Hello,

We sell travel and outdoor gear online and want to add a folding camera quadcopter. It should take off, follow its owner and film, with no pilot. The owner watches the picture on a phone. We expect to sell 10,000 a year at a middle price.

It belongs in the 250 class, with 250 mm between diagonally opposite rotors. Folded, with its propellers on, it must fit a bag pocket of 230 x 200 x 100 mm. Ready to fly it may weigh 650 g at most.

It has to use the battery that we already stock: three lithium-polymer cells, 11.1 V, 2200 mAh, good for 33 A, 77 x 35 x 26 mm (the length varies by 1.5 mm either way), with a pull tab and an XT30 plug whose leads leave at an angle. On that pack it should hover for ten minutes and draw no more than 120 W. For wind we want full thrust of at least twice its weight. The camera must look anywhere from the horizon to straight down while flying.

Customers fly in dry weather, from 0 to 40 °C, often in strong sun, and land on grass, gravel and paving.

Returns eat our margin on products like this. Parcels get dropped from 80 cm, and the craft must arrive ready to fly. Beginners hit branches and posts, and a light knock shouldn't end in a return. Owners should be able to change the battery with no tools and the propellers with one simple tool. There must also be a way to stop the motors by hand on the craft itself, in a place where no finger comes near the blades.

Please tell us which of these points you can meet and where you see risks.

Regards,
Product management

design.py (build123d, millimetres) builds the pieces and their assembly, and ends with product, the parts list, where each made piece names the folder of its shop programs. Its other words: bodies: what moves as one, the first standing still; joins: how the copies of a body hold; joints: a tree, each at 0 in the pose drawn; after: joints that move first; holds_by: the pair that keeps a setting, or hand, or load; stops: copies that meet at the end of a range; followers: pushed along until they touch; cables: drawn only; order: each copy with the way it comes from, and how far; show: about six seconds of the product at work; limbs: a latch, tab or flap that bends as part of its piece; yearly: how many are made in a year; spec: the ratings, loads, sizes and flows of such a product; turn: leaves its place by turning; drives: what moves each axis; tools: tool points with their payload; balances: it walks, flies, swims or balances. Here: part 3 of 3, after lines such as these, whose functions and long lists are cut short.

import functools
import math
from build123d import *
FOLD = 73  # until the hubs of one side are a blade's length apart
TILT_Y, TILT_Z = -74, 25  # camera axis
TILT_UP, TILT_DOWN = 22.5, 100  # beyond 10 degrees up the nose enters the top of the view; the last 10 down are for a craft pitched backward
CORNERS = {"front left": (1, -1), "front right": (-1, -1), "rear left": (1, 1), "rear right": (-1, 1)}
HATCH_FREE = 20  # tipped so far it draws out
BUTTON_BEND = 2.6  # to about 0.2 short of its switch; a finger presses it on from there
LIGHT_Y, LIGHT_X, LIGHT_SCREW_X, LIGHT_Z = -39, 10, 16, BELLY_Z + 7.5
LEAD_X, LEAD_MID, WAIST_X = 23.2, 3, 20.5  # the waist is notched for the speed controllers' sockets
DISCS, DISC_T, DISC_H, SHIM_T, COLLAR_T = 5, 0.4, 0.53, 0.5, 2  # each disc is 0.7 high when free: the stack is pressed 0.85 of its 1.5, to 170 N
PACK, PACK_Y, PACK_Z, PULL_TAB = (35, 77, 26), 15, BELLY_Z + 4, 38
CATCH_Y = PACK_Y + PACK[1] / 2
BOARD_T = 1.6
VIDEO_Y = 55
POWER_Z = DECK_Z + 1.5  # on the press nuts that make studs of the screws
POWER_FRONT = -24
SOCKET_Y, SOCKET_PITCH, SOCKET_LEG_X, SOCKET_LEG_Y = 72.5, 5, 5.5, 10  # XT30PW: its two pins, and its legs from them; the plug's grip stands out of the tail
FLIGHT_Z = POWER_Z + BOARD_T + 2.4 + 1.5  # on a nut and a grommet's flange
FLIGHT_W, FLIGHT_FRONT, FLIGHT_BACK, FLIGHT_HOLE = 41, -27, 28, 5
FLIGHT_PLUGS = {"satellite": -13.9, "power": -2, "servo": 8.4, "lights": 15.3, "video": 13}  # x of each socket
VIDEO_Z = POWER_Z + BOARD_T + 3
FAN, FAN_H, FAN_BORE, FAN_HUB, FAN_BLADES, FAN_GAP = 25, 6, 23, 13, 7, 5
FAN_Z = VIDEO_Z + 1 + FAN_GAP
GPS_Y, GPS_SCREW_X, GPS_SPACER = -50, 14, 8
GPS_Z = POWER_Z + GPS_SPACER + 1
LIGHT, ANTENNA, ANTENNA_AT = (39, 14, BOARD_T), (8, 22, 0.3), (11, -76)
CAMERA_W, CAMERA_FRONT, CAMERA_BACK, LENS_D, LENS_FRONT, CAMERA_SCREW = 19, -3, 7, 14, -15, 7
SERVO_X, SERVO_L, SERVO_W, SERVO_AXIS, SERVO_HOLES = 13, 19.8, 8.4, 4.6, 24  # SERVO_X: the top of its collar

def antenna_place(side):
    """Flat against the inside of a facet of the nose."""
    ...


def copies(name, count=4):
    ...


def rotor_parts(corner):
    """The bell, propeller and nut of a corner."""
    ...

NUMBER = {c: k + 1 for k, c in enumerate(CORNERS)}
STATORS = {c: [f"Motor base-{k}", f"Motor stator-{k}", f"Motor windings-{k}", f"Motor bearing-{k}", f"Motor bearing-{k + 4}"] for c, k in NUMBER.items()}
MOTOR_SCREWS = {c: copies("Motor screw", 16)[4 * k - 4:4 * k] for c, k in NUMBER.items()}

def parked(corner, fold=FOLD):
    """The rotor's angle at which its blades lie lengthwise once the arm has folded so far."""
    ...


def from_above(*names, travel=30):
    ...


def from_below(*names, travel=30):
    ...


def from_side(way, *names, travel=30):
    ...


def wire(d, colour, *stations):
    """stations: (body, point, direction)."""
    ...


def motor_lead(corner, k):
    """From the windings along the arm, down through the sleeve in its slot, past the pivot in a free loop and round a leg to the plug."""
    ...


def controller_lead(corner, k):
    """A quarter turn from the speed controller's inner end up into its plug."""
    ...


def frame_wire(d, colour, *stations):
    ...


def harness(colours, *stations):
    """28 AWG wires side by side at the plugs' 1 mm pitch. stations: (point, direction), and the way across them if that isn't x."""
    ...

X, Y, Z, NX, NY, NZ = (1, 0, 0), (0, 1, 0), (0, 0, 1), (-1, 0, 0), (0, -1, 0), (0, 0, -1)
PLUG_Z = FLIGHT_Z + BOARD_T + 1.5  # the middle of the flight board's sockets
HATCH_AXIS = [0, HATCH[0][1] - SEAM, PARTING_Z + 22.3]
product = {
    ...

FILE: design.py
    # Rails. 11.1 V, 11 A in hover and 29 A for seconds: pack, 16 AWG leads, XT30, the power board's three switching transistors and its planes,
    #   then a keyed plug and 20 AWG leads to each of four 12 A speed controllers.
    #   5 V, 2 A: the power board's step-down converter behind the transistors and a 2 A fuse, by the 11-way harness to the flight board, and from there to servo, lights and both modules.
    #   3.3 V, 0.2 A: the flight board's regulator, for its controller, gyroscope and barometer; one diode feeds it from the 5 V rail and one from USB, which powers nothing else.
    #   Camera and fan take 5 V from the video module.
    # Each motor: three 24 AWG leads and a keyed plug from its own speed controller, which senses back-EMF and brakes electrically; its signal lead comes from a
    #   timer output, through the harness and the power board. Tilt servo: a timer output, 3-way lead. Satellite and compass: UART and I2C, 6-way lead.
    #   Video module: UART, 4-way lead; camera and antennas by micro coax. Fan: 2-way lead, runs with the module. Pack voltage: a divider to an analogue input. Lights: 2-way lead.
    # Stopping: the button in the canopy's top presses a switch on the flight board. Its own wire in the harness toggles a latch on the power board that switches the transistors:
    #   it cuts every drive with no software in the way. The latch wakes up off. Switching on doesn't arm the motors; only the radio link does.
    # The small leads end in JST-SH or coax plugs
    "cables": [
        *[motor_lead(c, k) for c in CORNERS for k in range(3)],
        *[controller_lead(c, k) for c in CORNERS for k in range(3)],
        *[frame_wire(2.8, colour, ((s * 1.6 + 13, CATCH_Y, PACK_Z + 21), (-0.3, 1, 0)), ((s * 1.7 - 6.5, 76, PACK_Z + 16.5), (-0.1, 1, 0)), ((s * SOCKET_PITCH / 2, SOCKET_Y + 17, POWER_Z - 5.2), Z))
          for s, colour in ((1, "red"), (-1, "black"))],
        *harness(["red"] * 2 + ["black"] * 2 + ["yellow"] + ["white"] * 4 + ["black", "blue"], ((FLIGHT_PLUGS["power"], POWER_FRONT, POWER_Z + BOARD_T + 1.5), NY),
                 ((FLIGHT_PLUGS["power"], FLIGHT_FRONT, POWER_Z + BOARD_T + 1.5), NY), ((FLIGHT_PLUGS["power"], FLIGHT_FRONT - 3, FLIGHT_Z + 0.35), Z), ((FLIGHT_PLUGS["power"], FLIGHT_FRONT, PLUG_Z), Y)),
        *harness(["red", "black", "white", "yellow", "green", "blue"], ((FLIGHT_PLUGS["satellite"], FLIGHT_FRONT, PLUG_Z), NY), ((-24, GPS_Y + 2, GPS_Z - 2.5), NY),
                 ((-17, GPS_Y - 6.5, GPS_Z - 2.5), X, Y)),
        *harness(["orange", "red", "brown"], ((FLIGHT_PLUGS["servo"], FLIGHT_FRONT, PLUG_Z), NY), ((9, -34.5, 53), NZ), ((11, -38, 39), (0.3, -0.6, -1)), ((18.5, -50, 33), (0.7, -0.8, 0), Z),
                 ((27.5, -55.5, 28.5), NZ), ((28, TILT_Y + SERVO_L - SERVO_AXIS, TILT_Z), NY)),
        *harness(["red", "black"], ((FLIGHT_PLUGS["lights"], FLIGHT_FRONT, PLUG_Z), NY), ((14.5, -33.5, 54), NZ), ((14, -33.5, 39), NZ), ((6, -42, 27), (-0.5, -1, -0.3)), ((1, -51, 21), NZ),
                 ((0, LIGHT_Y - LIGHT[1] / 2, LIGHT_Z - 1.5), Y)),
        *harness(["red", "black", "white", "yellow"], ((FLIGHT_PLUGS["video"], FLIGHT_BACK, PLUG_Z), Y), ((19, VIDEO_Y - 10, PLUG_Z), Y), ((12.25, VIDEO_Y - 3, VIDEO_Z + 2.7), NX, Y)),
        *harness(["red", "black"], ((FAN / 2, VIDEO_Y + 1.5, FAN_Z + 1), X, Y), ((FAN / 2 + 3, VIDEO_Y + 1.5, FAN_Z - 1.8), NZ, Y), ((12.25, VIDEO_Y + 1.5, VIDEO_Z + 1.4), NX, Y)),
        wire(1.4, "black", ("camera", (0, TILT_Y + CAMERA_BACK + 2.4, TILT_Z - 1), (0, 1, -1)), ("frame", (-7, -46, 23.5), (-0.4, 1, 0.3)), ("frame", (-12, -36, 38), Z), ("frame", (-14, -34.5, 50), (-0.4, 0.4, 1)),
             ("frame", (-23, -18, 56.5), Y), ("frame", (-23, 25, 56.5), Y), ("frame", (-19, VIDEO_Y - 9, 58.5), Y), ("frame", (-12.25, VIDEO_Y - 2, VIDEO_Z + 2.5), X)),
        # Each antenna's lead lies in a coil on the deck, so that the canopy can be laid beside the craft
        *[frame_wire(1.1, "grey", ((s * 12.25, VIDEO_Y + 4.5, VIDEO_Z + 1.8), (s, 0, 0)), ((s * 23, VIDEO_Y - 6, 56), NY), ((s * 26, LEAD_MID, 56), NY), ((s * 33, GPS_Y, 52), NY),
                     ((s * 25.5, GPS_Y - 8, 51.5), (-s, 0, 0)), ((s * 18, GPS_Y, 52), Y), ((s * 24.5, GPS_Y + 7, 53), (s, 0, 0)), ((s * 31, GPS_Y, 54), NY),
                     (tuple((antenna_place(s) * Pos(0, -9, 0.85)).position), (-s * 0.6, -1, 0))) for s in (-1, 1)],
    ],
    # Pins of a fixture keep the loose washers, posts and spacers in line until their screws are in, and every machine screw without a lock nut
    # gets threadlocker that suits plastics. A motor's crimped leads go through the sleeve on the bench, before they are latched in their plug
    "order": [
        {"put": ["Lower plate-1"]},
        from_above(*copies("Leg nut")),
        from_below(*copies("Plunger nut")),
        from_below(*copies("Battery pad", 2)),
        {"group": "camera", "steps": [{"put": ["Camera cradle-1"]}, from_side(Y, "Camera-1"), from_side(NY, *copies("Camera screw", 2))]},
        {"group": "camera mount", "steps": [{"put": ["Camera bracket-1"]}, from_above(*copies("Camera damper")), {"put": ["@camera"], "path": [[2.1, 0, 0], [0, 0, -30]]},
                                            from_side(X, "Servo case-1", "Servo output-1"), from_side(X, *copies("Servo screw", 2))]},
        from_above(*copies("Thrust washer"), *copies("Stop post"), *copies("Plate spacer")),
        *[step for c, k in NUMBER.items() for step in (
            {"group": f"{c} arm", "steps": [{"put": [f"Arm-{k}"]}, from_above(*STATORS[c], f"Motor magnet ring-{k}", rotor_parts(c)[0]), from_below(*MOTOR_SCREWS[c]), from_above(f"Lead sleeve-{k}")]},
            from_above(f"@{c} arm"))],
        from_above(*copies("Thrust washer", 8)[4:]),
        {"group": "power board", "steps": [{"put": ["Power board-1"]}, from_below("Battery socket-1", *copies("Controller socket"))]},
        {"group": "flight board", "steps": [{"put": ["Flight board-1"]}, from_above("Stop switch-1"), from_above(*copies("Stack grommet"))]},
        {"group": "deck", "steps": [{"put": ["Upper plate-1"]}, from_above(*copies("Stack press nut"), *copies("Video press nut"), *copies("Satellite press nut", 2)), from_below(*copies("Stack screw")),
                                    from_above("@power board"), from_above(*copies("Stack nut"), *copies("Video spacer"), *copies("Satellite spacer", 2)),
                                    from_above("Video module-1", "Satellite module-1"), from_above(*copies("Fan spacer")), from_above("Fan frame-1", "Fan rotor-1"),
                                    from_above(*copies("Video screw"), *copies("Satellite screw", 2)), from_above("@flight board"), from_above(*copies("Stack lock nut"))]},
        from_above("@deck"),
        from_above(*copies("Pivot post")),
        from_below(*copies("Stop screw")),
        from_above(*copies("Stop nut")),
        *[from_below(f"Plunger body-{k}", f"Plunger ball-{k}") for k in NUMBER.values()],
        from_below(*copies("Plunger lock nut")),
        from_below(*copies("Pivot shim")),
        *[from_below(*copies("Disc spring", 4 * k + 4)[4 * k:]) for k in range(DISCS)],
        *[from_below(*copies(name)) for name in ("Pivot collar", "Pivot washer", "Pivot screw")],
        from_below("@camera mount", travel=40),
        {"group": "tray", "steps": [{"put": ["Battery tray-1"]}, from_side(Y, "Battery bumper-1", travel=100),
                                    *[from_side((CORNERS[c][0], 0, 0), f"{name}-{k}") for name in ("Tape pad", "Speed controller") for c, k in NUMBER.items()]]},
        from_below("@tray", travel=40),
        from_above(*copies("Tray screw")),
        from_below(*copies("Controller plug"), travel=40),
        *[{"put": [f"Motor plug-{k}"], "path": [[0, CORNERS[c][1] * 8, 0], [0, 0, -30]]} for c, k in NUMBER.items()],
        {"group": "belly", "steps": [{"put": ["Lower shell-1"]}, from_above("Light board-1", travel=40), from_above(*copies("Light screw", 2), travel=40)]},
        from_below("@belly", travel=50),
        from_below(*copies("Leg screw"), travel=45),
        from_below(*copies("Foot")),
        {"group": "canopy", "steps": [{"put": ["Upper shell-1"]}, from_below(*copies("Antenna", 2))]},
        from_above("@canopy", travel=40),
        from_above(*copies("Corner cap")),
        from_above(*copies("Cap screw")),
        from_side(Y, "Battery-1", travel=110),
        from_side(Y, "Battery plug-1"),
        from_side(Y, "Battery door-1"),
        {"put": ["Hatch-1"], "turn": {"at": HATCH_AXIS, "axis": [-1, 0, 0], "angle": HATCH_FREE}, "path": [[0, -0.85, 0.05], [0, -0.4, 1.15], [0, 0, 25]]},
        from_above(*[rotor_parts(c)[1] for c in CORNERS]),
        from_above(*[rotor_parts(c)[2] for c in CORNERS]),
    ],
    "show": [
        {"move": {f"{c} rotor": parked(c, 0) for c in CORNERS}, "seconds": 0.5},
        {"move": {**{f"{c} fold": FOLD for c in CORNERS}, **{f"{c} rotor": parked(c) for c in CORNERS}}, "seconds": 1.2},
        {"move": {**{f"{c} fold": 0 for c in CORNERS}, **{f"{c} rotor": parked(c, 0) for c in CORNERS}}, "seconds": 1.2},
        {"move": {"stop button": BUTTON_BEND}, "seconds": 0.2},
        {"move": {"stop button": 0}, "seconds": 0.2},
        {"light": True, "seconds": 0.3},
        {"move": {**{f"{c} rotor": 1080 for c in CORNERS}, "fan": 1080, "camera tilt": TILT_DOWN}, "seconds": 1.6, "steady": True},
        {"move": {**{f"{c} rotor": 2160 for c in CORNERS}, "fan": 2160, "camera tilt": -TILT_UP}, "seconds": 1.6, "steady": True},
        {"move": {**{f"{c} rotor": 2520 for c in CORNERS}, "fan": 2520, "camera tilt": 0}, "seconds": 0.6, "steady": True},
    ],
    "spec": {"grams": 480, "volts": 11.1, "watts": 120, "run_hours": 0.17,
             "loads": [{"on": f"Motor base-{k}", "newtons": 3.2, "way": [0, 0, 1]} for k in NUMBER.values()]},
}
